A group of technical training centres needs a small five-axis bench arm with a three-finger claw. Students use it to learn to program and run handling jobs. The centres run the arms all day and repair them with their own technicians, who have hand tools and a small workshop. They need to be able to change a motor, a bearing or a board on site. Routine adjustment must not mean taking the arm off its bench.

The rooms are dry, at 10 to 35 °C, with some dust. Students stand close, so no cable may hang outside the arm. If the mains fails or somebody presses stop, the arm must stay up and the claw must keep its part. One failed contact must not defeat the stop. Each room also has a guard switch with two opening contacts, which must stop the arm too.

The benches already have holes for four M8 screws on 300 x 190 mm. The mains leads end in IEC 60320 C13 sockets.

| Need | Target or limit |
|---|---|
| Number a year | 100 |
| Part held, anywhere in reach | 0.5 kg |
| Reach, turning axis to held part | at least 800 mm |
| Straight-down pick from the bench | out to at least 450 mm from the turning axis |
| Half turn of the whole arm, stretched out | at most 4 s |
| Width of parts gripped | 10 to 100 mm |
| Time to shut the claw | at most 2.5 s |
| Height when parked, under a shelf | at most 800 mm |
| Bench area, without leads | at most 450 x 300 mm |
| Mass, for two people to lift | at most 25 kg |
| Supply | 230 V, 400 W |

**Design reasoning**

**What the arm has to hold up**

The payload is small; the arm's own weight sets the torques. I estimate 8.4 kg beyond the shoulder, to be weighed on the first build. The claw holds its part 362 mm from the wrist axis.

Stretched forward, 8.9 kg with payload acts at about 0.37 m from the shoulder: 32 N m. The elbow, upper elbow and wrist then hold about 27, 13 and 5 N m. Leaning back 60° with the links in line and the wrist bent back a further 30° is worse for the shoulder: 8.9 kg at about 0.445 m, or 39 N m.

**Four bending joints on a turning base**

One axis turns the arm and four bend it. The alternative is three bends and a rolling wrist. Three fingers centre a round part at any roll angle, so I spend the fifth axis on a bend, which lets the arm fold and reach over things.

The links are 209, 256 and 219 mm. The shoulder leans only 20° forward. If it could lie flat, the arm would reach further but the shoulder would hold about 44 N m, more than its drive's 40 N m rating. At 20° the held part still gets 902 mm from the turning axis.

**Motors at the joints**

Motors in the base with belts up the arm would lighten it. But 31 N m at the elbow on a 40 mm pulley radius is 775 N of pull. A belt for that pull would hardly fit in side plates that are 19 and 12 mm thick. So each bending joint has its own drive, lying across the arm between two plates whose inner faces are 100 mm apart. A single plate would leave the output bearing to take all the side load alone.

Each drive is a frameless motor, a strain wave gear, a crossed roller output bearing, a spring-applied brake and encoders, all on one axis. The far plate is bolted to the output. The near plate rides on a ball bearing and carries the harness.

| Joint | Needs, N m | Rated | Peak | Brake at joint |
|---|---|---|---|---|
| Shoulder | 39 | 40 | 82 | 65 |
| Elbow | 27 | 31 | 54 | 65 |
| Upper elbow | 13 | 15 | 35 | 65 |
| Wrist | 5 | 9 | 22 | 52 |

No rating is above the lesser of the gear's and 0.7 x motor torque x ratio. The brake column is 0.65 N m times the ratio. The last three joints share every made piece of the drive; only motor length and one ratio differ. That keeps the centres' stock of spares short.

**Turning the whole arm**

A fifth drive of the same kind under the turret would block the middle, because its motor shaft is solid and the harness has to twist there. So a geared motor stands beside the column and a toothed belt drives a hollow spindle, whose narrowest bore is 29 mm. The 20:1 gearhead and 72:18 pulleys make 80:1.

Outstretched, the arm has about 2.5 kg m². Reaching 60°/s in 0.5 s takes 2.5 x 2.1 = 5 N m, against 15 rated. Two tapered roller bearings, with rows 44 mm apart, carry the 39 N m tilt as about 0.9 kN each.

**Three fingers from one screw**

A motor for each finger would put two more actuators, about 0.4 kg, near the end of the arm. That adds some 3 N m at the shoulder, which has 1 to spare. One 500 N screw actuator in the forearm tube pulls a three-armed yoke through 15.3 mm instead. Each arm works a pin 15 mm from a finger's root, and a link inside the finger straightens the tip as it closes.

With the load shared, each finger gets 167 N x 15 mm = 2.5 N m. At mid-stroke the tip moves about 60 mm per radian, so it presses with some 42 N less friction. Holding 0.5 kg at a friction of 0.2, with a factor of two, takes 16 N a tip.

If one finger lands alone, the yoke is pushed askew. Its two guide rods run in bushes 30 mm apart, and at a friction of 0.1 they use up some 200 N, leaving 300 N at the finger. The 8 mm rods then see 300 N x 98 mm / (2 x 50 mm³) = about 290 MPa, so they are hardened steel.

**Shapes that suit a hundred a year**

Moulds and dies make little sense at this number. Round pieces are turned, most of them from 6061 bar. The turret, palm and side plates are milled; the plates are hollowed to a 2 mm outer skin and closed with 1 mm liners. 7075 goes where threads and stresses are higher: bearing carriers, hubs, yoke and fingertips. The box is 2 mm 5052 sheet, laser-cut and bent, on a 15 mm base plate.

The finger segment is the exception. Its link runs in a bent, closed passage, 10.4 mm high and some 80 mm long, which is hard to mill, so it is investment cast in A356 and its pivot holes are reamed afterwards.

**Power, harness and stop**

Mains ends in the box, at a 48 V, 400 W supply. Six equal drive boards sit by their motors, so one spare fits all. The 4 mm harness runs from board to board through spindle, turret, near plates and tubes. In each near plate it lies in loops of 12 mm bend radius, which roll as the joints turn.

The stop button and the guard socket each open two channels. Either channel cuts the motor bus, the brake line and the gate drivers' enable line.

**Putting it together and getting back in**

The spindle goes into its tower first, then the base, box, plinth and turret. Each drive enters its housing from both sides and is clamped by eight long M3 screws. The arms follow, far plate before near plate. Pivot caps and end caps unscrew to reach the joint screws and boards.

The box's front wall comes off by itself, so the belt can be tightened with the arm in place. Stators, rotors and brake discs are bonded, so a worn motor is changed together with its housing, shaft and brake.

**Check against the brief**

- Payload: to be tested. On the estimated weights every joint holds it, but leaning far back the shoulder has only 1 N m of rated torque left and must accelerate on its peak rating. A 4% heavier arm would overload it, so until the weighing this isn't shown; the lean back may have to be limited.
- Reach: met, 902 mm forward, about 425 mm above the bench.
- Straight-down pick: met, to about 535 mm.
- Half turn: 180/60 + 0.5 = 3.5 s by calculation; to be tested.
- Part width: met. The tips open to about 120 mm and shut to about 1 mm from each other.
- Shutting: met, 15.3 mm at 8 mm/s = 1.9 s.
- Parked height: met, about 704 mm with the lower arm leaning back.
- Bench area: met, 388 x 271 mm over the stop button.
- Mass: estimated at 17 to 20 kg; to be weighed.
- Supply: not shown. All five axes at rated torque and full speed give 109 W, before losses, brakes and electronics. Moves may draw 8 A at 48 V; those 384 W leave 16 W for the supply's own loss, so that limit must come down. Peaks are to be tested.
- Staying up without power: met by the brakes. The claw relies on its screw locking itself at a lead angle just under 4°; to be tested. At a friction of 0.1 such a screw locks only up to about 6°. A lead of 2 mm would make the angle 5°, and the jolt of a stop could drop the part. So the lead is 1.5 mm, and the screw turns a third faster for the same 8 mm/s. The test must include stops at full speed.
- Stop channels and guard switch: to be tested; the circuit provides for both. But one contact of the release button feeds the brake line past both channels. If it sticks, only the boards' own switches close the brakes; it needs a second contact in series.
- No cables outside: met.
- Bench screws and mains inlet: met, with M8 threads on 300 x 190 mm and a C14 inlet.
- All-day running at 35 °C, in dust: not shown. Motor heat in the closed joints and the life of gears and bearings have to be worked out; the fan needs a filter.
- Adjustment in place: met for the belt.
- Repair on site: met in part. Several joint bearings are bonded, so they are changed with the piece that holds them. Output hubs and idler housings are therefore sold as spares with their bearings in place, and each joint's motor as a whole with its brake, which enlarges the centres' stock. Whether that suits them is still to be asked. Changing the turning motor, the belt, the turning axis's bearings or the power supply means lifting the base off the bench.

Three more weak spots: the turning axis ends its travel pin against pin, with no buffer; the palm is not dust-tight; and the fingertips are bare metal, which grips smooth parts poorly. They need a rubber buffer, seals round the fingers and rubber pads before release.

design.py (build123d, millimetres) builds the pieces and their assembly, and ends with product, the parts list, where each made piece names the folder of its shop programs. Its other words: bodies: what moves as one, the first standing still; joins: how the copies of a body hold; joints: a tree, each at 0 in the pose drawn; loops: pins that close a linkage; couples: gears, screws, belts and cables; cables: drawn only; order: each copy with the way it comes from, and how far; show: about six seconds of the product at work; stands: false if it is held, hung or bolted down; mounted: what a wall, door or bench holds; yearly: how many are made in a year; spec: the ratings, loads, sizes and flows of such a product; drives: what moves each axis; tools: tool points with their payload. Part 1 of 5:

FILE: design.py
"""A five-axis bench arm with a three-finger claw."""
import math
from functools import cache
from types import SimpleNamespace as Sizes

from build123d import *


# ---------------------------------------------------------------- axes
SHOULDER = (-6, 0, 228.5)  # J2; J1 is the z axis
LOWER_ARM, MIDDLE_ARM, UPPER_ARM = 209, 256, 219  # J2 to J3, J3 to J4, J4 to J5
PITCH = (-51.5, 69, 61.5, 57)  # J2 from upright; J3, J4 and J5 forward from the link before
PITCH_RANGE = ((-60, 20), (0, 90), (0, 100), (-30, 100))
YAW_RANGE = 170  # each way
OVERTRAVEL = 3  # from the end of a range to its hard stop

# ---------------------------------------------------------------- threads and fits
COARSE = {2.5: 0.45, 3: 0.5, 4: 0.7, 5: 0.8, 6: 1, 8: 1.25}
CLEAR = {2.5: 2.9, 3: 3.4, 4: 4.5, 5: 5.5, 6: 6.6}
WELL = {2.5: 5, 3: 6, 4: 7.5, 6: 11}  # counterbores
FINE = 1  # pitch of the threads of all caps
RELIEF = 1.5  # width of the groove behind a thread
COVER_TAP, LAMP_TAP, CARRIER_TAP, HUB_TAP, FLANGE_TAP, SHAFT_TAP = 5, 6.5, 12.5, 8.6, 6.1, 8  # depths of blind threads
LINER_TAP, LEDGE_TAP, POST_TAP, STUB_TAP = 5.8, 5, 6.5, 6.5
SLIP, SNUG = 0.04, 0.02  # play of pilots and bonded seats; of gear seats, ground pins, and bearing rings that slide on
TIGHT = 0.02  # grip on dowel pins
BEARING_GRIP, THIN_GRIP = 0.03, 0.012  # on pressed bearing rings; on thin ones, whose play it would close
BREAK, LEAD_IN = 0.3, 0.5  # lead-in on turned edges; on milled seats
HARNESS_D, CABLE_BEND = 4, 3  # every cable bends at three diameters or more
SHEET = 2  # hood and covers; also their inside bend radius

# ---------------------------------------------------------------- base
BASE_REAR, BASE_FRONT, BASE_W, BASE_T, BASE_BEVEL = -247, 141, 252, 15, 3
BASE_MID = (BASE_REAR + BASE_FRONT) / 2
BASE_DECK = 4  # left over the pockets in the underside
BASE_POCKETS = ((-237, -150, -85, 85), (-192, -150, -100, 100), (-142, -66, -117, 117), (-50, 56, -117, -58), (-50, 56, 58, 117))  # x0, x1, y0, y1
BASE_POCKET_R, TOWER_POCKET_D, TOWER_POCKET_H, MOTOR_WELL = 10, 74, 8, (69, 62)  # the J1 motor slides in a close slot, which passes no finger, and comes out through it
BENCH_HOLES = [(BASE_MID + x, y) for x in (-150, 150) for y in (-95, 95)]  # four M8 on 300 x 190
BENCH_DOWELS = [(BASE_MID + 150, 78), (BASE_MID - 170, -95)]  # two 6 H7
HOOD_REAR, HOOD_FRONT, HOOD_W, HOOD_TOP, HOOD_KINK, HOOD_SLOPE = -241, 131, 243, 133.5, 38, 45
HOOD_RIDGE = HOOD_REAR + (HOOD_TOP - HOOD_KINK) / math.tan(math.radians(HOOD_SLOPE))
HOOD_HOLE = 90  # under the plinth
HOOD_SEAM = 0.1
FRONT_PLAY, MOTOR_ACCESS_D = 0.3, 8  # round the front wall, which comes off for the J1 belt; over the motor's rear screws, under the plinth
CLEAT_LEG, CLEAT_L, CLEAT_PLAY, FRONT_PIN, FRONT_PIN_L = 14, 96, (1, 0.1), 5, 4  # two cleats hold that wall; their play to the near and the far wall
HOOD_FLANGE = 22
HOOD_SCREW_X, HOOD_SCREW_Y, HOOD_SINK = (-215, -170, -58, 115), 109, 9.2
CLINCH_HOLE, STANDOFF_HOLE = 5.4, 4.2
VENT_X, VENT_Z, VENT_L, VENT_H, VENT_PITCH, VENTS = -107, 74.5, 44, 6, 11.5, 7
PANEL_W, PANEL_H, PANEL_UP, PANEL_RIM, PANEL_T = 178, 60, 43, 2, 1  # PANEL_UP: its middle, up the slope
DISPLAY_W, DISPLAY_H, DISPLAY_DEEP = 160, 46, 8
KNOB_Y, KNOB_UP, KNOB_D, KNOB_H, KNOB_NECK, KNOB_NECK_H, KNOB_DISH, KNOB_DISH_H, KNOB_LIFT = 56, 100, 32, 42, 26, 7, 24, 0.6, 1
KNOB_SHAFT, KNOB_FLAT, KNOB_BORE_H, KNOB_SCREW_Z, KNOB_BUSH = 6, 1.5, 18, 12, 7  # 11 mm rotary encoder
POWER_LAMP, POWER_LAMP_D, POWER_LAMP_THREAD, POWER_LAMP_L = (106, 108), 14, 12, 22
SERVICE_PANEL, SERVICE_OPENING = (-167, 127, 21, 4), (-152, 113, 28, 11.5)  # in the far wall: x0, x1, foot, and inset from top and slope
SERVICE_SCREWS = ((-160, 36), (-160, 100), (121, 36), (121, 114))
INLET, INLET_CUT = (-48, 70), (27.5, 47.5)  # IEC 60320 C14 with switch and fuse, on the service panel
STOP_BUTTON, RELEASE_BUTTON, STOP_SOCKET, HOST_SOCKET, PANEL_THREAD = (3, 105), (38, 105), (67, 105), (96, 105), 16  # on the service panel
FAN, FAN_T, FAN_HOLES = 80, 25, 71.5
SUPPLY_X, SUPPLY_SIZE, SUPPLY_HOLES = -153, (86, 160, 43), (50, 120)
RESISTOR_AT, RESISTOR_HOLES = (-86, -52), (21, 40)
EARTH_X, EARTH_Y, FRONT_EARTH, HOOD_EARTH, PANEL_EARTH, TAG_T = -58, (44, 58, 72, 86), (75, 88), (-190, 40), (-50, 108), 0.8  # one wire to each screw
BASE_CLIP_X, TURRET_CLIP, CLIP_REACH, CLIP_RISE, CLIP_T = -72, (24, 174), 10, 3.2, 2.4  # hold the harness at both ends of its twist

# ---------------------------------------------------------------- boards
BOARD_T, BOARD_R, BOARD_HOLE, BOARD_LIFT, BOARD_POST = 1.6, 3, 3.2, 0.5, 10  # the J1 and J2 boards stand on posts, clear of tower and collar
DRIVE_BOARD, DRIVE_BOARD_HOLES = (64, 44), (54, 31)
END_MOUTH, SIDE_MOUTH, POWER_PLUG_Y, SIGNAL_PLUG_Y = 28, 19, -4.5, 7  # the sockets' mouths lie inboard, so that the wires can turn
DRIVE_PLUGS = {"brake": -15.8, "motor": -2, "encoders": 12.2, "lamps": 20.2}  # along one long side; the harness comes and goes at the ends
MAIN_BOARD, MAIN_BOARD_HOLES, MAIN_BOARD_AT, MAIN_BOARD_LIFT = (140, 60), (130, 50), (40, 61), 8  # upright on the service panel
MAIN_PLUGS = {"supply": (-63.5, -3), "arm signals": (-65, 12), "arm": (-50, 23), "resistor": (-35, 23), "fan": (-7, 25), "stop": (5, 25), "release": (18, 25), "remote": (31, 25), "host": (47, 25),
              "yaw": (63.5, 9), "yaw signals": (65, -10), "display": (-52, -25), "axis knob": (-39, -25), "jog knob": (-26, -25), "lamp": (55, -25)}
YAW_BOARD_AT = (20, 76.5)
LAMP_BOARD_D, LAMP_PLUG = 54, (19, 0)  # the plug by radius and angle

# ---------------------------------------------------------------- J1
TOWER_FOOT_D, TOWER_D, TOWER_Z, TOWER_FOOT_Z, TOWER_TOP, TOWER_PCD = 106, 86, 13, 25, 112.5, 94
TOWER_WAIST_D, TOWER_WAIST_Z = 77, (29, 95)
TOWER_SCREW_Z, TOWER_SLOT_W, TOWER_SLOT_H, TOWER_SLOT_ANGLES = 7, 18, 11, (180, 60)  # the harness; the encoder's cable
TAPER = Sizes(bore=40, od=68, wide=19, cup=14.5)  # 32008
TAPER_SEATS = (61, 86)
NILOS_D, NILOS_FLAT, NILOS_T, SUPPORT_D, SUPPORT_T = 66, 56, 0.3, 50, 2.5  # a sealing ring on each cone's back; the washer between the lower one and the locknut
SPINDLE_END, SPINDLE_BORE, SPINDLE_PILOT, SPINDLE_FLANGE_D, SPINDLE_FLANGE_T, SPINDLE_PCD = 28, 32, 50, 86, 10, 70
SPINDLE_PILOT_H, SPINDLE_PITCH, LOCKNUT_D, LOCKNUT_T = 4, 1.5, 58, 9  # KM8
YAW_RING_D, YAW_RING_BORE, YAW_RING_T, YAW_HEAD_R, YAW_HEAD_HOLES, YAW_HEAD_FOOT = 38, 32, 1.5, 20, 18, 3  # the absolute encoder under the spindle
SPINDLE_THROAT, SPINDLE_THROAT_Z = 29, 32  # the bore narrows to the spigot that centres the code ring
YAW_STOP_R, YAW_STOP_ANGLE, YAW_STOP_PIN, YAW_STOP_OUT, TOWER_PIN_L, YAW_DOWEL_L = 38.5, 15, 5, 5, 20, 26  # both pins stand out by YAW_STOP_OUT
YAW_DOWEL_SLIDE = 1  # the spindle centres the wheel; the dowel only clocks it, in a radial slot
BELT_PITCH, BELT_W, BELT_TEETH, WHEEL_TEETH, PINION_TEETH = 5, 25, 85, 72, 18  # 5MGT
BELT_Z, BELT_LAND, BELT_BACK, WHEEL_WEB, WHEEL_SINK = 115.5, 0.57, 1.2, 6, 11.4
GEAR_MOTOR_D, GEAR_MOTOR_L, GEAR_MOTOR_Z, GEAR_MOTOR_PILOT, GEAR_MOTOR_PCD, GEAR_MOTOR_SHAFT = 60, 90, 97, 40, 52, 12
KEY_W, KEY_L, KEY_Z, KEY_SUNK, KEY_PROUD = 4, 20, 6, 2.5, 1.8  # DIN 6885 on a 12 mm shaft
BRACKET_T, BRACKET_L, BRACKET_W, BRACKET_FOOT = 3, 62, 80, 24
BRACKET_HOLES, BRACKET_SLIDE = (36, 114), 4

# ---------------------------------------------------------------- plinth and turret
PLINTH_L, PLINTH_W, PLINTH_Z, PLINTH_EDGE, PLINTH_TOP, PLINTH_ROUND = 190, 118, 134.5, 160, 166, 1.5
PLINTH_WALL, PLINTH_POCKET_Z, PLINTH_SCREW_Z, PLINTH_BORE, PLINTH_HOLLOW = 3.5, 158, 150.5, 25, 45
TENON_X, TENON_L, TENON_T, TENON_H, TENON_SCREW_X, TENON_SCREW_Z = 58, 30, 8.5, 16, (-66, -50, 50, 66), 174
TURRET_L, TURRET_W, TURRET_EAVE, TURRET_RIDGE = 162, 81, 267, (-5, 310)
TURRET_WALL, TURRET_COLLAR, TURRET_POCKET_R, TURRET_BOARD_AT = 4, 2.5, 9.5, (54, 207)
COVER_SCREWS = ((71, 258), (-5, 299), (-71, 258))
COVER_SEAM_ANGLE, COVER_SEAM = 105, 0.2  # the near cover parts behind the side plate, so that its front comes off the J2 board
TURRET_ACCESS_D = 9.5  # through the far cover to the four screws that hold the arm on the plinth
TURRET_LAMP_Y, TURRET_LAMP_Z, TURRET_LAMP_D, TURRET_LAMP_L = (-28.5, -16.5), 256.5, 8, 16

# ---------------------------------------------------------------- pitch drives
# z runs along the joint from the far plate to the near one, 0 midway; x points to the harness slot.
SPLINE_TOP, SHAFT_D, SHAFT_ENDS, SHAFT_FLAT, ROTOR_BORE = -8.1, 8, (-22.4, 35.5), 0.5, 20
PILOT_TOP = SPLINE_TOP + 3  # one bored seat holds both the circular spline and the motor housing
WAVE_END, WAVE_TOP, SHAFT_SPACER_D = -22.6, -8.6, 10.4
MOTOR_BEARING = Sizes(bore=8, od=16, wide=5)  # 688
MOTOR_BEARING_Z, MOTOR_HUB_D, STATOR_Z, COIL_HEAD = (-6.8, 16.6), 22, -0.2, 3.2
MOTOR_FLOOR, MOTOR_END, SHIELD_Z, BRAKE_Z, LEAD_NOTCH_Z = -4.2, 21, 19.6, 23, 15.8
BRAKE_D, BRAKE_T, BRAKE_PCD, ENCODER_TOP, MAGNET_D, MAGNET_T = 46, 13, 40, 39.6, 4, 2
IDLER_BEARING = Sizes(bore=30, od=42, wide=7)  # 6806-2RS
IDLER_ROOF, IDLER_STEP, IDLER_END, IDLER_OVER, SLOT_W = 41.5, 43, 50, 1, 8  # IDLER_OVER: wider than the motor, which so passes the wall freely
HARNESS_SLOT, HARNESS_SLOT_IN, GROMMET_GRIP = (5, 12.4), 3.8, 4  # along the idler housing, outside its bearing; it passes the harness's plugs
KEEPER_T, KEEPER_BORE = 1, 39  # under the stack screws, over the idler bearing's outer ring
STUB_START, STUB_END, STUB_BORE, STUB_COLLAR, STUB_PLAY, STUB_PCD, STUB_SCREW_SEAT = 42, 57.5, 18, 33, 0.06, 24, 60.2
STUB_DOWEL, STUB_DOWEL_IN, STUB_DOWEL_OUT = 3, 5, 3
CODE_RING_D, CODE_RING_BORE, CODE_RING_T, ENCODER_GAP = 30, 24, 1, 0.7
CUP_BOSS_T, CUP_WASHER_T, RACE_CLAMP_T, RACE_LIP, SEAL_T, SET_SCREW_Z = 2.4, 1, 3, 1.5, 3, -19
SHIM_T, RACE_NIP, SEAL_CLEAR = 0.2, 0.03, 0.4  # the shim under a ring of full width; how far the ring then stands proud of the hub; from the seal to the hub's collar
NUT_NOTCH_W, NUT_NOTCH_H = 4, 1.5
LUG_ANGLE, LUG_H, BUFFER_D, BUFFER_L, BUFFER_PROUD = 20, 7.7, 6, 3, 1  # the hard stops
STACK_SCREWS, HUB_SCREWS, HUB_SCREW_GRIP, HUB_DOWEL, HUB_DOWEL_IN, HUB_DOWEL_OUT = 8, 8, 5, 4, 6, 4
CAP_THREAD, CAP_BORE, CAP_ROOF, CAP_SPIGOT, CARRIER_PLAY = 16, 12, 3, 5, 0.3


def drive_size(**given):
    """A frame size of the drive, with the levels that follow from its gear set and output bearing."""
    s = Sizes(**given)
    s.seat = SPLINE_TOP - s.spline
    s.web_front, s.carrier_seat, s.web_back = s.seat + 2.5, s.seat - 4, s.seat - 5
    s.cup_face = s.seat - s.cup
    s.race_top = s.cup_face - RACE_CLAMP_T
    s.race_bottom = s.race_top - s.bearing.wide
    s.seal_top = s.race_bottom - RACE_LIP
    s.flange_top = s.seal_top + SEAL_CLEAR
    s.flange_face = s.flange_top - s.flange_t
    s.carrier_end = s.seal_top - SEAL_T - NUT_NOTCH_H - 0.3
    s.nut = s.bearing.od + 2
    s.lug_r = (s.od + s.nut) / 4
    s.idler = s.od + IDLER_OVER
    s.slot_r = s.od / 2 - HARNESS_SLOT_IN
    s.screw_seat = s.flange_face - HUB_SCREW_GRIP
    return s


SMALL = drive_size(od=60, pcd=54, spline=6.5, cup=21.4, teeth_d=43.2, boss=27.2, pilot=10, cup_pcd=19, cup_screws=6, washer=33, room=46,
                   bearing=Sizes(bore=40, od=51, wide=5), flange=40, flange_t=7.3, flange_pcd=33, seal=47, stator=48, rotor=28)  # strain wave size 17: J3, J4, J5
LARGE = drive_size(od=70, pcd=62, spline=7.5, cup=21.3, teeth_d=50.8, boss=32, pilot=16, cup_pcd=24, cup_screws=8, washer=38, room=56,
                   bearing=Sizes(bore=50, od=61, wide=5), flange=48, flange_t=9.3, flange_pcd=40, seal=55, stator=56, rotor=33)  # strain wave size 20: J2
DRIVES, STACKS, RATIOS = (LARGE, SMALL, SMALL, SMALL), (16, 16, 8, 6), (100, 100, 100, 80)
SHOULDER_SLOT = 90  # the harness leaves the J2 drive forward

# ---------------------------------------------------------------- side plates and pivot caps
PLATE_Y = 50  # inner faces
PLATE_ROUND_OUT, PLATE_ROUND_IN = 3, 2
NEAR_RIM, FAR_RIM, LINER_RIM, LINER_T, LINER_PLAY, POCKET_R, RIB_W = 5, 6, 2.2, 1, 0.2, 4.2, 7
LINER_BOSS_D, LOOP_POST_X, LOOP_RIB_W, STUB_PAD_D = 8, 46, 3, 37
LOOP_R, LOOP_Z, LOOP_END = CABLE_BEND * HARNESS_D, 57.5, 26  # the harness in a near plate; LOOP_END: from its middle to where a rolling bend stops
LOOP_PINCH, PINCH_DEPTH = 3.8, 10
LOWER = Sizes(length=LOWER_ARM, t=19, skin=2, joints=(0, 1), hub_x=2, hub_r=54, end_x=253, end_w=90, corner=12)
UPPER = Sizes(length=UPPER_ARM, t=12, skin=2, joints=(2, 3), hub_x=6, hub_r=50, end_x=220, end_r=42, waist_r=350)
CAPS = (Sizes(brim=62, crown=38, h=14.5, plate=LOWER), Sizes(brim=56, crown=35, h=15, plate=LOWER),
        Sizes(brim=50, crown=31, h=12, plate=UPPER), Sizes(brim=44, crown=27, h=10, plate=UPPER))

# ---------------------------------------------------------------- knuckles and tubes; z runs along the tube from the joint
TUBE_WALL, TUBE_PLAY, MIDDLE_TUBE_D, FORE_TUBE_D = 2, 0.1, 65, 63
MIDDLE_TUBE_END_D, TUBE_PIN, TUBE_PIN_L = 64.5, 4, 16  # the ends are turned true; a dowel on the far side clocks and holds each
ELBOW = Sizes(d=90, back=45, nose=55, butt=40, pin=47, tube=MIDDLE_TUBE_END_D, round=4, dish=(60, 5))
UPPER_ELBOW = Sizes(d=92, back=46, nose=66, butt=45, pin=52, tube=MIDDLE_TUBE_END_D, round=9, dish=None)
WRIST = Sizes(d=85, back=44, nose=46, butt=34, pin=39.5, tube=FORE_TUBE_D, round=4, dish=None)
KNUCKLE_WALL, KNUCKLE_THREAD_WALL, KNUCKLE_LEDGE, KNUCKLE_POCKET_R = 2.75, 2, -32, 9.5
END_CAP_T, END_CAP_THREAD_L = 4, 5  # the rounded end unscrews
SPANNER_HOLE, SPANNER_DEPTH, SPANNER_IN = 3, 3, 5  # two blind holes in it, for a pin spanner

# ---------------------------------------------------------------- palm; z as in the wrist knuckle
PALM_BACK, PALM_FACE, PALM_NOSE, PALM_WAIST, PALM_TIP_W, PALM_TIP_R, PALM_ROUND = 165, 197, 134, 52, 30, 11, 1.5
PALM_FLOOR, PALM_WALL, LID_T, LID_RIM, LID_REACH, SLOT_START, SLOT_END = 2.5, 2.8, 1.5, 1.8, 94, 74, 132
SHUTTER_X, SHUTTER_H, SHUTTER_SKIRT, SHUTTER_FOOT, SHUTTER_SCREW_X = (59, 90.5), 4.3, 1.5, (12, 2.4), 65  # it rides on the yoke, and fills a finger's slot while the claw is open
PALM_PILOT, PALM_PCD, POST_D, POST_STUD, POST_FLATS, POST_FLATS_H, PALM_DOWEL_ANGLE = 34, 46, 8, 16, 7, 5, 0
LAMP_WAY, LAMP_WAY_ANGLE, SLEEVE_D, SLEEVE_BORE, SLEEVE_SEAT = 4.5, -38, 4, 3, 4.1  # the lamp's wires pass the yoke in a plastic tube
GRIP_MOTOR_Z, GRIP_MOTOR_D, GRIP_MOTOR_L, GRIP_MOTOR_PCD, GRIP_MOTOR_PILOT = 158, 32, 50, 27, 20
TUBE_RING_Z, RING_SEAT_D, RING_BORE, RING_WINDOW, RING_WINDOW_R = 151, 60, 37, (15, 57), 3.1  # the grip drive draws out through the ring with its plugs on
RING_PIN, RING_PIN_L, RING_PIN_ANGLE = 3, 8, 235  # clocks the claw, on the far side
SCREW_D, SCREW_LEAD, SCREW_END, NUT_D, NUT_FLANGE, NUT_FLANGE_T, NUT_PCD = 8, 1.5, 194, 10.2, 22, 3.5, 16  # Tr8 x 1.5, which locks itself
YOKE_T, YOKE_HUB_R, YOKE_ROOT_W, YOKE_ARM_W, YOKE_REACH, YOKE_SLOT, YOKE_PLAY, YOKE_LOBE_W = 8, 14, 18, 9, 101.5, 6.5, 0.04, 14
JAW_L, JAW_T, JAW_SCREW_X, JAW_SINK = 24.5, 3, (81.5, 91), 6.9  # the upper side of each slot is screwed on
ROD_D, ROD_L, ROD_R, ROD_WAY, BUSH_D, BUSH_L, BUSH_PLAY = 8, 70, 22.2, 8.5, 10, 10, 0.03  # two rods guide the yoke, in two bushes each
LEG_END, LEG_W, LEG_R, NUT_RECESS_Z = 125, 13, 28.2, 164.5  # the insert's legs hold the bushes
GRIP_BRACKET_T, GRIP_BRACKET_W, GRIP_BRACKET_Y, GRIP_BRACKET_L, GRIP_BRACKET_WINDOW = 3, 38, 3, 71, (26, 42)
GRIP_FOOT_W, GRIP_FOOT_TOE, GRIP_BRACKET_SCREWS = 26, -11.5, (14, -6)
BEZEL_D, BEZEL_FACE_D, BEZEL_TOP, LENS_CLEAR = 62, 56, 206, 47
LAMP_THREAD, LAMP_FLOOR, LAMP_CUP_H, LENS_D, LENS_T, LENS_TOP = 58, 1.5, 4.5, 50, 2, 204.7

# ---------------------------------------------------------------- fingers; x outward, y along the tube, from the root pin
FINGERS, ROOT_R, ROOT_Z, FINGER_RANGE = 3, 112, 181, (-3, 58.5)
FINGER_W, FINGER_T, FINGER_PLAY, FINGER_KINK, FINGER_END, FINGER_KNUCKLE = 27, 17, 0.3, (18, 87), (14, 111), (16, 100.5)
FINGER_WALL, FINGER_ROOT_R, FINGER_WALL_START, FINGER_FORK, PASSAGE_R = 1.7, 13, (14, 9), 95, 0.8
TIP_L, TIP_ANGLE, TIP_ROOT_R, TIP_T, TIP_END_W, TIP_END_T, TIP_FLAT, TIP_BEVEL = 112, 36.5, 11, 10, 6, 5, 14, 0.6
PIVOT_D, PIVOT_HEAD, PIVOT_HEAD_H, ROOT_GRIP, KNUCKLE_GRIP = 6, 14, 4, 30, FINGER_T + 0.2
PIVOT_BUSH_D, CAP_PEG_D, CAP_PEG_L = 9, 3, 5
PAD_L, PAD_W, PAD_PROUD, PAD_R = 25, 17, 3, 1.6
TONGUE_X, TONGUE_TOP, TONGUE_SLOT_W, TONGUE_SLOT_FLOOR = (-5.5, PAD_L / 2), 6.3, 4.4, -1.8
LINK_PIN, LINK_PLAY, LINK_W, LINK_T, LINK_EYE_R = 3, 0.02, 4, 4, 3.2
LEVER, ANCHOR_ARM, TIP_ARM = (15, 180 - sum(FINGER_RANGE) / 2), (9.8, 12), (7.4, 33.5)  # radius and angle of the pins

UP, DOWN = (Align.CENTER, Align.CENTER, Align.MIN), (Align.CENTER, Align.CENTER, Align.MAX)
BELOW = (0, 0, -1)


# ================================================================ drawing aids
def polar(radius, angle, centre=(0, 0)):
    return centre[0] + radius * math.cos(math.radians(angle)), centre[1] + radius * math.sin(math.radians(angle))


def circle_of(pcd, count, first=0):
    return [polar(pcd / 2, first + 360 * k / count) for k in range(count)]


def grid_of(size, centre=(0, 0)):
    return [(centre[0] + i * size[0] / 2, centre[1] + j * size[1] / 2) for i, j in ((1, 1), (-1, 1), (-1, -1), (1, -1))]


def outline(*corners, edge=0):
    """A face from corners (x, y), (x, y, "R", radius) or (x, y, "C", chamfer); other square outside corners are broken by edge."""
    points = [Vector(c[0], c[1]) for c in corners]
    hand = sum(a.cross(b).Z for a, b in zip(points, points[1:] + points[:1]))
    runs = []
    for k, (p, corner) in enumerate(zip(points, corners)):
        a, b = points[k - 1] - p, points[(k + 1) % len(points)] - p
        u, v, half = a.normalized(), b.normalized(), math.radians(a.get_angle(b)) / 2
        plain = edge and b.cross(a).Z * hand > 0 and half < 0.9 and p.X > 0 and min(a.length, b.length) > 2 * edge
        kind, size = corner[2:] or ("C", edge if plain else 0)
        back = size / math.tan(half) if kind == "R" else size
        crown = [p + (u + v).normalized() * (size / math.sin(half) - size)] if kind == "R" else []
        runs.append([p + u * back, *crown, p + v * back] if size else [p])
    edges = []
    for run, after in zip(runs, runs[1:] + runs[:1]):
        if len(run) > 1:
            edges.append(Edge.make_three_point_arc(*run) if len(run) == 3 else Edge.make_line(*run))
        edges.append(Edge.make_line(run[-1], after[0]))
    face = Face(Wire(edges))
    return face if face.normal_at().Z > 0 else -face


def half_section(*corners, edge=BREAK):
    """The half section of a turned piece, from (radius, z) corners."""
    return Plane.XZ * outline(*corners, edge=edge)


def hull(*circles):
    """The face within a band drawn tight round circles (x, y, radius), given anticlockwise."""
    pairs = list(zip(circles, circles[1:] + circles[:1]))
    normals = [math.degrees(math.atan2(b[1] - a[1], b[0] - a[0]) - math.acos((a[2] - b[2]) / math.dist(a[:2], b[:2]))) for a, b in pairs]
    edges = []
    for k, (a, b) in enumerate(pairs):
        start, sweep = normals[k - 1], (normals[k] - normals[k - 1]) % 360
        edges.append(Edge.make_three_point_arc(*[polar(a[2], start + sweep * f, a) for f in (0, 0.5, 1)]))
        edges.append(Edge.make_line(polar(a[2], normals[k], a), polar(b[2], normals[k], b)))
    return Face(Wire(edges))


def sharp_corners(sketch):
    """The corners at which a sketch's edges don't run on tangentially."""
    found = []
    for vertex in sketch.vertices():
        ways = [e.tangent_at(end) for e in sketch.edges() for end in (0, 1) if (e.position_at(end) - Vector(vertex)).length < 1e-4]
        if len(ways) == 2 and ways[0].cross(ways[1]).length > 0.02:
            found.append(vertex)
    return found


def as_milled(sketch, radius):
    """What a cutter of this radius reaches of a pocket."""
    with BuildSketch() as pocket:
        add([face for face in sketch.faces() if face.area > math.pi * radius ** 2])
        offset(amount=-radius)
        offset(amount=radius)
    return pocket.sketch


def at(z, points, flip=False):
    """Places at height z; flipped ones look down."""
    return [Pos(x, y, z) * Rot(180 * flip, 0, 0) for x, y in points]


def radial(radius, angle, z):
    """A place on a round face that looks outward."""
    return Rot(0, 0, angle) * Pos(radius, 0, z) * Rot(0, 90, 0)


def drilled(d, depth):
    Cylinder(d / 2, depth, align=DOWN, mode=Mode.SUBTRACT)


def lead_in(d):
    Cone(d / 2, d / 2 + LEAD_IN, LEAD_IN, align=DOWN, mode=Mode.SUBTRACT)


def tapped(d, depth):
    """A blind thread, with its core hole two pitches deeper."""
    drilled(d, depth)
    drilled(round(d - COARSE[d] + 0.01, 1), depth + 2 * COARSE[d])


def ring(od, bore, z0, z1, edge=BREAK):
    with BuildPart() as part:
        revolve(half_section((bore / 2, z0), (od / 2, z0), (od / 2, z1), (bore / 2, z1), edge=edge), Axis.Z)
    return part.part


# ================================================================ standard parts
SOCKET = {2.5: 2, 3: 2.5, 4: 3, 5: 4, 6: 5}


def make_screw(d, length, head="cap"):
    """ISO 4762 cap, ISO 7380 button, ISO 10642 countersunk or ISO 4026 set screw."""
    r, lead, key = d / 2, 0.1 * d, SOCKET[d] - 0.5 * (head != "cap") - 0.5 * (head == "set")
    if head == "cap":
        rim, top = {2.5: 4.5, 3: 5.5, 4: 7, 5: 8.5, 6: 10}[d] / 2, d
        crown = [(r, 0), (rim, 0), (rim, top, "C", lead)]
    elif head == "button":
        rim, top = {2.5: 4.7, 3: 5.7, 4: 7.6}[d] / 2, 0.55 * d
        crown = [(r, 0), (rim, 0), (rim, 0.1 * d), (0.72 * rim, top, "R", 0.8 * d), (0.35 * rim, top)]
    else:
        top = 0
        crown = [(r, -0.62 * d), (1.12 * d, 0)] if head == "countersunk" else [(r, 0)]
    with BuildPart() as screw:
        revolve(half_section((0, -length), (r, -length, "C", lead), *crown, (0, top), edge=0), Axis.Z)
        with BuildSketch(Plane.XY.offset(top)):
            RegularPolygon(key / 2, 6, major_radius=False)
        extrude(amount=-0.4 * d, mode=Mode.SUBTRACT)
    return screw.part


def make_dowel(d, length):
    with BuildPart() as pin:
        Cylinder(d / 2, length, align=UP)
        chamfer(pin.edges().filter_by(GeomType.CIRCLE), 0.1 * d)
    return pin.part


def make_nut(d, flats, t):
    with BuildPart() as nut:
        with BuildSketch():
            RegularPolygon(flats / 2, 6, major_radius=False)
            Circle(d / 2, mode=Mode.SUBTRACT)
        extrude(amount=t)
    return nut.part


def make_clinch_nut():
    with BuildPart() as nut:
        revolve(half_section((2, -0.9), (CLINCH_HOLE / 2, -0.9), (CLINCH_HOLE / 2, 0), (3.95, 0), (3.95, 2), (2, 2), edge=0), Axis.Z)
    return nut.part


def make_lock_nut():
    """ISO 10511 M4."""
    with BuildPart() as nut:
        add(make_nut(4, 7, 3.2))
        add(ring(6.6, 4, 3, 5))
    return nut.part


def make_key():
    with BuildPart() as key:
        with BuildSketch():
            SlotOverall(KEY_L, KEY_W)
        extrude(amount=KEY_W)
        chamfer(key.faces().sort_by(Axis.Z)[0].edges() + key.faces().sort_by(Axis.Z)[-1].edges(), 0.2)
    return key.part


def make_wrapped_bush():
    with BuildPart() as bush:
        Cylinder(BUSH_D / 2, BUSH_L, align=UP)
        chamfer(bush.edges().filter_by(GeomType.CIRCLE), 0.6, 0.6 * math.tan(math.radians(20)), reference=bush.faces().filter_by(GeomType.CYLINDER)[0])
        Cylinder((ROD_D + BUSH_PLAY) / 2, 3 * BUSH_L, mode=Mode.SUBTRACT)
        chamfer(bush.edges().filter_by(GeomType.CIRCLE).filter_by(lambda e: e.radius < ROD_D / 2 + BUSH_PLAY), 0.2)
        with Locations((0, -BUSH_D / 2, 0)):
            Box(0.1 + 0.008 * BUSH_D, BUSH_D, 3 * BUSH_L, mode=Mode.SUBTRACT)  # the joint
    return bush.part


def make_cable_clip():
    """A P-clip; the cable runs along y."""
    with BuildPart() as clip:
        with BuildSketch(Plane.XZ):
            Rectangle(CLIP_REACH + 5, CLIP_T, align=(Align.MIN, Align.MIN))
            with Locations((0, CLIP_RISE)):
                Circle(CLIP_RISE)
                Circle(2, mode=Mode.SUBTRACT)
        extrude(amount=5, both=True)
        with Locations((CLIP_REACH, 0, CLIP_T)):
            drilled(4.4, CLIP_T)
    return clip.part


def make_race(b, outer):
    """One ring of a slim bearing, standing on z = 0; the rolling elements go with the inner ring."""
    r, w = (b.bore + b.od) / 4 + (0.05 if outer else -0.05), b.wide
    back, vee = (b.od if outer else b.bore) / 2, (b.od - b.bore) / 8
    with BuildPart() as race:
        revolve(half_section((back, 0, "C", BREAK), (r, 0), (r, w / 2 - vee), (r + vee, w / 2), (r, w / 2 + vee), (r, w), (back, w, "C", BREAK), edge=0), Axis.Z)
    return race.part


def make_taper_ring(outer):
    """Cup or cone of a tapered roller bearing; the cup's back is on z = 0."""
    bore, od, race = TAPER.bore / 2, TAPER.od / 2, TAPER.od / 2 - 5.8
    wide = race + TAPER.cup / 4
    corners = ([(race, 0), (od, 0, "R", 1), (od, TAPER.cup), (wide, TAPER.cup)] if outer else
               [(bore, 0.5), (bore + 3, 0.5), (bore + 3, 1.5), (race + 0.3, 1.5), (wide - 0.07, TAPER.cup), (wide - 1, TAPER.cup + 2), (bore + 7, TAPER.cup + 2),
                (bore + 7, TAPER.wide), (bore, TAPER.wide, "R", 1)])
    with BuildPart() as part:
        revolve(half_section(*corners, edge=0), Axis.Z)
    return part.part


def make_nilos_ring():
    """Clamped on the cone's back; its lip runs on the cup's face and keeps the grease in. It stands as the bearing does."""
    bore, flat, lip, back, knee = TAPER.bore / 2, NILOS_FLAT / 2, NILOS_D / 2, TAPER.wide, (TAPER.cup + TAPER.wide) / 2
    with BuildPart() as part:
        revolve(half_section((bore, back), (flat, back), (lip - NILOS_T, knee), (lip - NILOS_T, TAPER.cup), (lip, TAPER.cup), (lip, knee + 0.7 * NILOS_T),
                             (flat, back + NILOS_T), (bore, back + NILOS_T), edge=0), Axis.Z)
    return part.part


def make_locknut():
    with BuildPart() as nut:
        revolve(half_section((TAPER.bore / 2, 0), (LOCKNUT_D / 2, 0), (LOCKNUT_D / 2, LOCKNUT_T - 2), (LOCKNUT_D / 2 - 4, LOCKNUT_T), (TAPER.bore / 2, LOCKNUT_T)), Axis.Z)
        with PolarLocations(LOCKNUT_D / 2, 4):
            Box(5, 6, LOCKNUT_T, align=UP, mode=Mode.SUBTRACT)
    return nut.part


# ================================================================ base
SLOPE = Plane((HOOD_REAR, 0, HOOD_KINK), x_dir=(0, -1, 0), z_dir=(-math.sin(math.radians(HOOD_SLOPE)), 0, math.cos(math.radians(HOOD_SLOPE)))).location
WHEEL_R, PINION_R = (teeth * BELT_PITCH / (2 * math.pi) for teeth in (WHEEL_TEETH, PINION_TEETH))


def belt_centres():
    centres = 2 * WHEEL_R
    for _ in range(30):
        lean = math.asin((WHEEL_R - PINION_R) / centres)
        centres = (BELT_TEETH * BELT_PITCH - WHEEL_R * (math.pi + 2 * lean) - PINION_R * (math.pi - 2 * lean)) / (2 * math.cos(lean))
    return centres


PINION_X = belt_centres()
HOOD_SCREWS = [(x, side * HOOD_SCREW_Y) for side in (-1, 1) for x in HOOD_SCREW_X]
TOWER_SCREWS = circle_of(TOWER_PCD, 6, 30)
BRACKET_SCREWS = grid_of(BRACKET_HOLES, (PINION_X, 0))
SUPPLY_SCREWS = grid_of(SUPPLY_HOLES, (SUPPLY_X, 0))
MAIN_BOARD_POSTS = grid_of(MAIN_BOARD_HOLES, MAIN_BOARD_AT)
YAW_BOARD_SCREWS = grid_of(DRIVE_BOARD_HOLES, YAW_BOARD_AT)
RESISTOR_SCREWS = grid_of(RESISTOR_HOLES, RESISTOR_AT)[::2]
EARTH_SCREWS = [*[(EARTH_X, y) for y in EARTH_Y], FRONT_EARTH]
YAW_HEAD_SCREWS = [polar(side * YAW_HEAD_HOLES / 2, TOWER_SLOT_ANGLES[1] + 90, polar(YAW_HEAD_R, TOWER_SLOT_ANGLES[1])) for side in (-1, 1)]
BASE_THREADS = ((8, BENCH_HOLES), (5, BRACKET_SCREWS), (4, [*EARTH_SCREWS, (BASE_CLIP_X, -CLIP_REACH)]), (3, YAW_BOARD_SCREWS + RESISTOR_SCREWS + YAW_HEAD_SCREWS))
KNOBS = [(side * KNOB_Y, KNOB_UP) for side in (-1, 1)]
FAN_SCREWS = grid_of((FAN_HOLES, FAN_HOLES), (VENT_X, VENT_Z))
MOTOR_ACCESS = circle_of(GEAR_MOTOR_PCD, 4, 45)[1:3]
WALL_FRONT = HOOD_FRONT - SHEET - FRONT_PLAY
FRONT_FIXINGS = SERVICE_SCREWS[2:]  # pins welded inside the near wall; the service panel's front screws in the far one
CLEAT_X, CLEAT_Z = (sum(values) / 2 for values in zip(*FRONT_FIXINGS))
CLEAT_DRILLS = [(d, [(x - HOOD_FRONT + SHEET, z - CLEAT_Z) for x, z in points]) for d, points in ((CLINCH_HOLE, FRONT_FIXINGS), (4, [(CLEAT_X, CLEAT_Z)]))]  # two nuts or pins; the earth stud


def on_side(side, x, z, depth=0):
    """A place on the near (-1) or far (1) wall of the hood that looks outward."""
    return Pos(x, side * (HOOD_W / 2 - depth), z) * Rot(-90 * side, 0, 0)


def on_panel(x, z, depth=0):
    """A place on the service panel that looks outward."""
    return on_side(1, x, z, depth - SHEET)


def base_outline():
    return outline(*grid_of((BASE_FRONT - BASE_REAR, BASE_W), (BASE_MID, 0)))


def base_pockets():
    with BuildSketch() as pockets:
        for x0, x1, y0, y1 in BASE_POCKETS:
            with Locations(((x0 + x1) / 2, (y0 + y1) / 2)):
                RectangleRounded(x1 - x0, y1 - y0, BASE_POCKET_R)
    return pockets.sketch


def motor_well():
    with BuildSketch() as well:
        with Locations((PINION_X, 0)):
            SlotOverall(*MOTOR_WELL)
    return well.sketch


def make_base_plate():
    with BuildPart() as plate:
        extrude(base_outline(), BASE_T)
        chamfer(plate.edges().group_by(Axis.Z)[-1], BASE_BEVEL)
        extrude(base_pockets(), BASE_T - BASE_DECK, mode=Mode.SUBTRACT)
        extrude(motor_well(), BASE_T, mode=Mode.SUBTRACT)
        with Locations((0, 0, TOWER_POCKET_H)):
            drilled(TOWER_POCKET_D, TOWER_POCKET_H)
        with Locations((0, 0, BASE_T)):
            drilled(TOWER_FOOT_D, BASE_T - TOWER_Z)
        for d, points in (*BASE_THREADS, (6, BENCH_DOWELS), (CLEAR[6], TOWER_SCREWS), (CLEAR[3], SUPPLY_SCREWS)):
            with Locations(*at(BASE_T, points)):
                drilled(d, BASE_T)
        with Locations(*at(0, TOWER_SCREWS, flip=True)):
            drilled(WELL[6], TOWER_SCREW_Z)
        with Locations(*at(0, HOOD_SCREWS, flip=True)):
            CounterSinkHole(CLEAR[4] / 2, HOOD_SINK / 2, counter_sink_angle=90)
    return plate.part


def hood_outline(inset, foot=BASE_T, front=HOOD_FRONT):
    """The hood seen from the side, so far inside its skin."""
    shift, bend = inset * math.tan(math.radians(HOOD_SLOPE / 2)), 2 * SHEET - inset
    return outline((HOOD_REAR + inset, foot), (front, foot), (front, HOOD_TOP - inset),
                   (HOOD_RIDGE + shift, HOOD_TOP - inset, "R", bend), (HOOD_REAR + inset, HOOD_KINK - shift, "R", bend))


def make_hood():
    with BuildPart() as hood:
        with BuildSketch(Plane.XZ):
            add(hood_outline(0))
            add(hood_outline(SHEET, 0, BASE_FRONT), mode=Mode.SUBTRACT)
        extrude(amount=HOOD_W / 2, both=True)
        with Locations((0, 0, HOOD_TOP)):
            drilled(HOOD_HOLE, SHEET)
        with Locations((PINION_X, 0, HOOD_TOP)), Locations(*MOTOR_ACCESS):
            drilled(MOTOR_ACCESS_D, SHEET)
        with BuildSketch(Plane(SLOPE)):
            with Locations((0, PANEL_UP)):
                RectangleRounded(DISPLAY_W + 1, DISPLAY_H + 1, 1)
            with Locations(*KNOBS):
                Circle(KNOB_BUSH / 2 + 0.1)
        extrude(amount=-SHEET, mode=Mode.SUBTRACT)
    return hood.part


def vents():
    with BuildSketch() as slots:
        with Locations((VENT_X, VENT_Z)), GridLocations(0, VENT_PITCH, 1, VENTS):
            RectangleRounded(VENT_L, VENT_H, 0.5)
    return slots.sketch


def service_outline(x0, x1, foot, inset):
    top, ridge = HOOD_TOP - inset, HOOD_RIDGE + inset * math.tan(math.radians(HOOD_SLOPE / 2))
    corners = (x0, foot), (x1, foot), (x1, top), (ridge, top), (x0, top - (ridge - x0) * math.tan(math.radians(HOOD_SLOPE)))
    return outline(*[(*corner, "R", 3) for corner in corners])


def side_sketch(side):
    """The upright part of a side wall, with its cut-outs."""
    with BuildSketch() as wall:
        add(hood_outline(SHEET + HOOD_SEAM, BASE_T + 2 * SHEET, WALL_FRONT))
        add(vents() if side < 0 else service_outline(*SERVICE_OPENING), mode=Mode.SUBTRACT)
        for d, points in [(POWER_LAMP_THREAD + 0.2, [POWER_LAMP])] if side < 0 else ((CLINCH_HOLE, SERVICE_SCREWS[:2]), (CLEAR[4], FRONT_FIXINGS), (4, [HOOD_EARTH])):
            with Locations(*points):
                Circle(d / 2, mode=Mode.SUBTRACT)
    return wall.sketch


def side_wall(side):
    outer, inner, toe, top = side * HOOD_W / 2, side * (HOOD_W / 2 - SHEET), side * (HOOD_W / 2 - HOOD_FLANGE), BASE_T + 2 * SHEET + 1
    inset = SHEET + HOOD_SEAM
    with BuildPart() as wall:
        extrude(Plane.XZ.offset(-outer) * side_sketch(side), SHEET, dir=(0, -side, 0))
        flange = outline((outer, top), (outer, BASE_T, "R", 2 * SHEET), (toe, BASE_T), (toe, BASE_T + SHEET), (inner, BASE_T + SHEET, "R", SHEET), (inner, top))
        extrude(Plane.YZ.offset(HOOD_REAR + inset) * flange, WALL_FRONT - HOOD_REAR - inset, dir=(1, 0, 0))
        with Locations(*at(BASE_T + SHEET, [(x, side * HOOD_SCREW_Y) for x in HOOD_SCREW_X])):
            drilled(CLINCH_HOLE, SHEET)
    return wall.part


def make_near_wall():
    return side_wall(-1)


def make_far_wall():
    return side_wall(1)


def make_front_wall():
    """Hooks on two pins inside the near wall and swings shut. With it off, a key reaches the motor bracket's four screws, and the belt is tightened with the arm in place."""
    with BuildPart() as wall:
        Box(HOOD_W, HOOD_TOP - SHEET - BASE_T - 2 * FRONT_PLAY, SHEET, align=UP)
    return wall.part


def make_front_cleat():
    """One leg is welded to the front wall at x = 0, the other lies along a side wall."""
    t, leg = SHEET, CLEAT_LEG
    with BuildPart() as cleat:
        extrude(outline((0, -leg), (0, 0, "R", 2 * t), (-leg, 0), (-leg, -t), (-t, -t, "R", t), (-t, -leg)), CLEAT_L / 2, both=True)
        for d, points in CLEAT_DRILLS:
            with Locations(*across(0, points, 1)):
                drilled(d, t)
    return cleat.part

def make_service_panel():
    """Carries the fan, inlet, buttons, sockets and controller; they all come out with it."""
    with BuildPart() as panel:
        with BuildSketch():
            add(service_outline(*SERVICE_PANEL))
            add(vents(), mode=Mode.SUBTRACT)
            with Locations(INLET):
                RectangleRounded(*INLET_CUT, 1, mode=Mode.SUBTRACT)
            for d, points in ((PANEL_THREAD + 0.2, [STOP_BUTTON, RELEASE_BUTTON, STOP_SOCKET, HOST_SOCKET]), (CLEAR[4], [*FAN_SCREWS, *SERVICE_SCREWS]), (STANDOFF_HOLE, MAIN_BOARD_POSTS), (4, [PANEL_EARTH])):
                with Locations(*points):
                    Circle(d / 2, mode=Mode.SUBTRACT)
        extrude(amount=SHEET)
    return panel.part


def make_panel_frame():
    with BuildPart() as frame:
        with BuildSketch():
            RectangleRounded(PANEL_W, PANEL_H, 1.5)
            RectangleRounded(PANEL_W - 2 * PANEL_RIM, PANEL_H - 2 * PANEL_RIM, 0.5, mode=Mode.SUBTRACT)
        extrude(amount=PANEL_T)
    return frame.part


def make_display():
    with BuildPart() as display:
        with BuildSketch():
            RectangleRounded(PANEL_W - 2 * PANEL_RIM - 0.4, PANEL_H - 2 * PANEL_RIM - 0.4, 0.5)
        extrude(amount=PANEL_T)
        Box(DISPLAY_W, DISPLAY_H, DISPLAY_DEEP, align=DOWN)
    return display.part


def make_knob():
    r, neck, bore = KNOB_D / 2, KNOB_NECK / 2, (KNOB_SHAFT + SLIP) / 2
    with BuildPart() as knob:
        revolve(half_section((0, KNOB_BORE_H), (bore, KNOB_BORE_H), (bore, 5), (7.5, 5), (7.5, 0), (neck, 0), (neck, KNOB_NECK_H - 3), (r, KNOB_NECK_H, "R", 3),
                             (r, KNOB_H, "R", 2), (KNOB_DISH / 2 + 1, KNOB_H), (KNOB_DISH / 2, KNOB_H - KNOB_DISH_H), (0, KNOB_H - KNOB_DISH_H)), Axis.Z)
        with Locations(radial(r, 90, KNOB_SCREW_Z)):
            drilled(4, r)  # set screw, on the side toward the turret
    return knob.part


def make_encoder_body():
    with BuildPart() as body:
        Box(12, 13.2, 6.5, align=DOWN)
        Cylinder(KNOB_BUSH / 2, 7, align=UP)
        with Locations((0, 0, 7)):
            drilled(5.1, 10)
    return body.part


def make_encoder_shaft():
    with BuildPart() as shaft:
        revolve(half_section((0, -2.9), (2.5, -2.9), (2.5, 7.1), (KNOB_SHAFT / 2, 7.1), (KNOB_SHAFT / 2, 20), (0, 20)), Axis.Z)
        with Locations((0, KNOB_FLAT + KNOB_SHAFT / 2, 10)):
            Box(KNOB_SHAFT, KNOB_SHAFT, 10, align=UP, mode=Mode.SUBTRACT)
    return shaft.part


def make_lamp(head, thread, length, tail):
    """A panel lamp with a domed lens; the panel's face is z = 0."""
    with BuildPart() as lamp:
        revolve(half_section((0, -tail), (0.4 * thread, -tail), (0.4 * thread, -length), (thread / 2, -length), (thread / 2, 0), (head / 2, 0), (head / 2, head / 6, "R", head / 8), (0, head / 6), edge=0), Axis.Z)
    return lamp.part


def make_stop_button():
    with BuildPart() as button:
        r = PANEL_THREAD / 2
        revolve(half_section((0, -30), (r - 0.5, -30), (r - 0.5, -12), (r, -12), (r, 0), (11, 0), (11, 4), (7, 4), (7, 10), (15, 12), (15, 21, "R", 6), (0, 21), edge=0), Axis.Z)
    return button.part


def make_release_button():
    with BuildPart() as button:
        r = PANEL_THREAD / 2
        revolve(half_section((0, -26), (r - 1, -26), (r - 1, -15), (r, -15), (r, 0), (9, 0), (9, 2), (6, 2), (6, 2.3), (0, 2.3)), Axis.Z)
    return button.part


def make_panel_socket(pins):
    with BuildPart() as socket:
        r = PANEL_THREAD / 2
        revolve(half_section((0, -7.5), (r, -7.5), (r, -2.5), (9.5, -2.5), (9.5, 0), (r, 0), (r, 11.5), (6.6, 11.5), (6.6, 2), (0, 2)), Axis.Z)
        with Locations((0, 0, -12)), PolarLocations(3.8, pins):
            Cylinder(0.6, 21, align=UP)
    return socket.part


def make_inlet():
    w, h = INLET_CUT
    with BuildPart() as inlet:
        with BuildSketch():
            RectangleRounded(w + 3.5, h + 4, 2)
        extrude(amount=3)
        with BuildSketch():
            RectangleRounded(w - 0.4, h - 0.4, 2.3)
        extrude(amount=-24)
        with Locations((0, 13.5, 3)):
            Box(24.6, 16.6, 16.5, align=DOWN, mode=Mode.SUBTRACT)
        with Locations((-7, 15.5, -14), (7, 15.5, -14), (0, 11.5, -14)):
            Box(2, 4, 15, align=UP)
        with Locations((0, -14, 3)):
            Box(17.6, 12.6, 2.5, align=UP)  # rocker
        with Locations(*at(-24, [(-7, 15.5), (7, 15.5), (0, 11.5), *grid_of((8, 7), (0, -14))])):
            Box(0.8, 4.8, 8, align=DOWN)
        for side in (-1, 1):
            with BuildSketch(Plane.XZ):
                add(outline((side * (w / 2 - 0.5), -SHEET - 0.1), (side * (w / 2 + 0.8), -SHEET - 0.1), (side * (w / 2 - 0.5), -SHEET - 7)))
            extrude(amount=4, both=True)
    return inlet.part


def make_fan():
    with BuildPart() as fan:
        with BuildSketch():
            RectangleRounded(FAN, FAN, 4)
            Circle(FAN / 2 - 2, mode=Mode.SUBTRACT)
            with Locations(*grid_of((FAN_HOLES, FAN_HOLES))):
                Circle(2.15, mode=Mode.SUBTRACT)
        extrude(amount=-FAN_T)
        with PolarLocations(FAN / 4, 4):
            Box(FAN / 2 - 2, 3, 2, align=DOWN)
        Cylinder(16, FAN_T - 2, align=DOWN)
        with Locations((0, 0, -FAN_T / 2)), PolarLocations(25, 7):
            Box(21, 1, 18, rotation=(40, 0, 0))
    return fan.part


def make_supply():
    w, length, h = SUPPLY_SIZE
    with BuildPart() as supply:
        Box(w, length, h, align=UP)
        with Locations((w / 2, 0, h)):
            Box(24, length - 20, h, mode=Mode.SUBTRACT)
        with Locations((w / 2 - 6, 0, h / 2)), GridLocations(0, 18, 1, 7):
            Box(10, 8, 6, align=UP)  # L, N, earth, two minus, two plus
        with Locations((-6, 0, h)), GridLocations(0, 9, 1, 15):
            Box(50, 4, 1, align=DOWN, mode=Mode.SUBTRACT)
        with Locations(*at(0, grid_of(SUPPLY_HOLES), flip=True)):
            drilled(3, 6)
    return supply.part


def make_resistor():
    with BuildPart() as resistor:
        Box(RESISTOR_HOLES[0] + 8, RESISTOR_HOLES[1] + 10, 2.5, align=UP)
        Box(14, RESISTOR_HOLES[1] + 10, 15, align=UP)
        with Locations(*at(2.5, grid_of(RESISTOR_HOLES)[::2])):
            drilled(3.2, 2.5)
    return resistor.part


def make_earth_tag():
    with BuildPart() as tag:
        with BuildSketch():
            add(hull((0, 0, 4), (12, 0, 2)))
            Circle(2.15, mode=Mode.SUBTRACT)
        extrude(amount=TAG_T)
        with Locations(Pos(8, 0, 2.2) * Rot(0, 90, 0)):
            Cylinder(2.2, 10, align=UP)
    return tag.part


def board(size, holes):
    with BuildPart() as part:
        with BuildSketch():
            RectangleRounded(*size, BOARD_R)
            with Locations(*grid_of(holes)):
                Circle(BOARD_HOLE / 2, mode=Mode.SUBTRACT)
        extrude(amount=BOARD_T)
    return part.part


def make_controller_board():
    return board(MAIN_BOARD, MAIN_BOARD_HOLES)


def make_drive_board():
    return board(DRIVE_BOARD, DRIVE_BOARD_HOLES)


# ================================================================ J1
FLANGE_Z = PLINTH_Z - SPINDLE_FLANGE_T
CONE_BACKS = (TAPER_SEATS[0] - TAPER.wide, TAPER_SEATS[1] + TAPER.wide)
SPINDLE_RELIEF, LOCKNUT_TOP = (CONE_BACKS[0] - 4, CONE_BACKS[0] - 1), CONE_BACKS[0] - NILOS_T - SUPPORT_T  # the plain seat runs on through the sealing ring
PLINTH_SCREWS, WHEEL_SCREWS = circle_of(SPINDLE_PCD, 6), circle_of(SPINDLE_PCD, 6, 30)
YAW_DOWEL, TOWER_PIN = polar(YAW_STOP_R, YAW_STOP_ANGLE), polar(YAW_STOP_R, YAW_STOP_ANGLE + 180)
GEAR_MOTOR_SCREWS = circle_of(GEAR_MOTOR_PCD, 4, 45)
WEB_Z, PULLEY_Z, PULLEY_W, PINION_SCREW_ANGLE = FLANGE_Z - WHEEL_WEB, BELT_Z - BELT_W / 2 - 1, BELT_W + 2, 180 / PINION_TEETH
KEY_SEAT = Plane((0, GEAR_MOTOR_SHAFT / 2 - KEY_SUNK, KEY_Z + KEY_L / 2), x_dir=(0, 0, 1), z_dir=(0, 1, 0))


def make_tower():
    seat, r, waist, (low, high) = (TAPER.od - BEARING_GRIP) / 2, TOWER_D / 2, TOWER_WAIST_D / 2, TAPER_SEATS
    with BuildPart() as tower:
        revolve(half_section((seat + 0.5, TOWER_Z), (TOWER_FOOT_D / 2 - SLIP, TOWER_Z, "C", 0.5), (TOWER_FOOT_D / 2 - SLIP, TOWER_FOOT_Z), (r, TOWER_FOOT_Z),
                             (r, TOWER_WAIST_Z[0], "C", 0), (waist, TOWER_WAIST_Z[0]), (waist, TOWER_WAIST_Z[1]), (r, TOWER_WAIST_Z[1], "C", 0), (r, TOWER_TOP),
                             (seat + 0.2, TOWER_TOP), (seat + 0.2, high + TAPER.cup + 2), (seat, high + TAPER.cup + 1), (seat, high), (seat - 4, high), (seat - 4, low), (seat, low),
                             (seat, low - TAPER.cup - 1), (seat + 0.5, low - TAPER.cup - 3)), Axis.Z)
        with Locations(*at(TOWER_FOOT_Z, TOWER_SCREWS)):
            drilled(6, TOWER_FOOT_Z)
        with Locations(*at(TOWER_TOP, [TOWER_PIN])):
            drilled(YAW_STOP_PIN - TIGHT, TOWER_PIN_L - YAW_STOP_OUT)
        with Locations(*[Rot(0, 0, angle) * Pos(TOWER_FOOT_D / 2 - 10, 0, TOWER_Z) for angle in TOWER_SLOT_ANGLES]):
            Box(30, TOWER_SLOT_W, TOWER_SLOT_H, align=UP, mode=Mode.SUBTRACT)
    return tower.part


def make_yaw_head():
    """Reads the code ring on the spindle's end from below."""
    with BuildPart() as head:
        Box(10, YAW_HEAD_HOLES + 7, YAW_HEAD_FOOT, align=UP)
        Box(10, 10, SPINDLE_END - YAW_RING_T - TOWER_Z - 0.5, align=UP)
        with Locations((0, 0, YAW_HEAD_FOOT)), GridLocations(0, YAW_HEAD_HOLES, 1, 2):
            drilled(BOARD_HOLE, YAW_HEAD_FOOT)
    return head.part


def make_spindle():
    seat, pilot, flange, (low, high) = TAPER.bore / 2, (SPINDLE_PILOT - SLIP) / 2, SPINDLE_FLANGE_D / 2, SPINDLE_RELIEF
    bore, throat, spigot, tip, cone = SPINDLE_BORE / 2, SPINDLE_THROAT / 2, (YAW_RING_BORE - SNUG) / 2, SPINDLE_END - YAW_RING_T, CONE_BACKS[1]
    tight = seat + BEARING_GRIP / 2  # the upper cone is pressed on; the lower one slides under the locknut
    with BuildPart() as spindle:
        revolve(half_section((throat, tip), (spigot, tip), (spigot, SPINDLE_END), (seat, SPINDLE_END, "C", 1), (seat, low), (seat - 1.2, low), (seat - 1.2, high), (seat - SNUG / 2, high),
                             (seat - SNUG / 2, cone - TAPER.wide - 1), (tight, cone - TAPER.wide), (tight, cone + NILOS_T), (pilot, cone + NILOS_T, "C", 0.5),
                             (pilot, FLANGE_Z), (flange, FLANGE_Z), (flange, PLINTH_Z), (pilot, PLINTH_Z), (pilot, PLINTH_Z + SPINDLE_PILOT_H, "C", 0.5), (bore, PLINTH_Z + SPINDLE_PILOT_H, "C", 1),
                             (bore, SPINDLE_THROAT_Z + 3), (throat, SPINDLE_THROAT_Z)), Axis.Z)
        for d, points in ((6, PLINTH_SCREWS), (5, WHEEL_SCREWS), (YAW_STOP_PIN - TIGHT, [YAW_DOWEL])):
            with Locations(*at(PLINTH_Z, points)):
                drilled(d, SPINDLE_FLANGE_T)
    return spindle.part


def pulley_teeth(teeth, first):
    r = teeth * BELT_PITCH / (2 * math.pi) - BELT_LAND
    with BuildSketch() as sketch:
        Circle(r)
        with PolarLocations(r, teeth, first):
            SlotOverall(4.4, 3.3, mode=Mode.SUBTRACT)
    return sketch.sketch


def make_wheel():
    with BuildPart() as wheel:
        extrude(Plane.XY.offset(PULLEY_Z) * pulley_teeth(WHEEL_TEETH, 0), PULLEY_W)
        with Locations((0, 0, WEB_Z), (0, 0, FLANGE_Z + PULLEY_W)):
            drilled(2 * WHEEL_R - 13, PULLEY_W)
        with BuildSketch(Plane.XY.offset(FLANGE_Z)):
            Circle(SPINDLE_PILOT / 2)
            with Locations(YAW_DOWEL):
                SlotCenterToCenter(YAW_DOWEL_SLIDE, YAW_STOP_PIN + SNUG, rotation=YAW_STOP_ANGLE)
        extrude(amount=-WHEEL_WEB, mode=Mode.SUBTRACT)
        with Locations(*at(WEB_Z, WHEEL_SCREWS, flip=True)):
            CounterSinkHole(CLEAR[5] / 2, WHEEL_SINK / 2, counter_sink_angle=90)
    return wheel.part


def make_pinion():
    with BuildPart() as pinion:
        extrude(Plane.XY.offset(PULLEY_Z) * pulley_teeth(PINION_TEETH, PINION_SCREW_ANGLE), PULLEY_W)
        with Locations((0, 0, PULLEY_Z - 1), (0, 0, PULLEY_Z + PULLEY_W)):
            Cylinder(PINION_R + 2, 1, align=UP)
        with Locations((0, 0, BELT_Z)):
            Cylinder(GEAR_MOTOR_SHAFT / 2, 2 * PULLEY_W, mode=Mode.SUBTRACT)
            Box(KEY_W, GEAR_MOTOR_SHAFT / 2 + KEY_PROUD, 2 * PULLEY_W, align=(Align.CENTER, Align.MIN, Align.CENTER), mode=Mode.SUBTRACT)
        with Locations(radial(PINION_R, PINION_SCREW_ANGLE, BELT_Z)):
            drilled(4, PINION_R)
    return pinion.part


def make_belt():
    lean = math.asin((WHEEL_R - PINION_R) / PINION_X)
    wrap, run = WHEEL_R * (math.pi / 2 + lean), PINION_X * math.cos(lean)

    def on_belt(s, depth):
        """The point s along the belt from the back of the wheel, so deep inside the pitch line."""
        along = min(max(abs(s) - wrap, 0), run)
        angle = math.pi - min(abs(s), wrap) / WHEEL_R - max(abs(s) - wrap - run, 0) / PINION_R
        r = WHEEL_R + (PINION_R - WHEEL_R) * along / run - depth
        return PINION_X * along / run + r * math.cos(angle), math.copysign(r * math.sin(angle), s)

    tooth = ((-1.5, 0.5), (-1, 2), (0, 2.5), (1, 2), (1.5, 0.5))
    with BuildPart() as belt:
        with BuildSketch(Plane.XY.offset(BELT_Z)):
            add(hull((0, 0, WHEEL_R + BELT_BACK), (PINION_X, 0, PINION_R + BELT_BACK)))
            add(outline(*[on_belt((k - BELT_TEETH // 2) * BELT_PITCH + u, depth) for k in range(BELT_TEETH) for u, depth in tooth]), mode=Mode.SUBTRACT)
        extrude(amount=BELT_W / 2, both=True)
    return belt.part
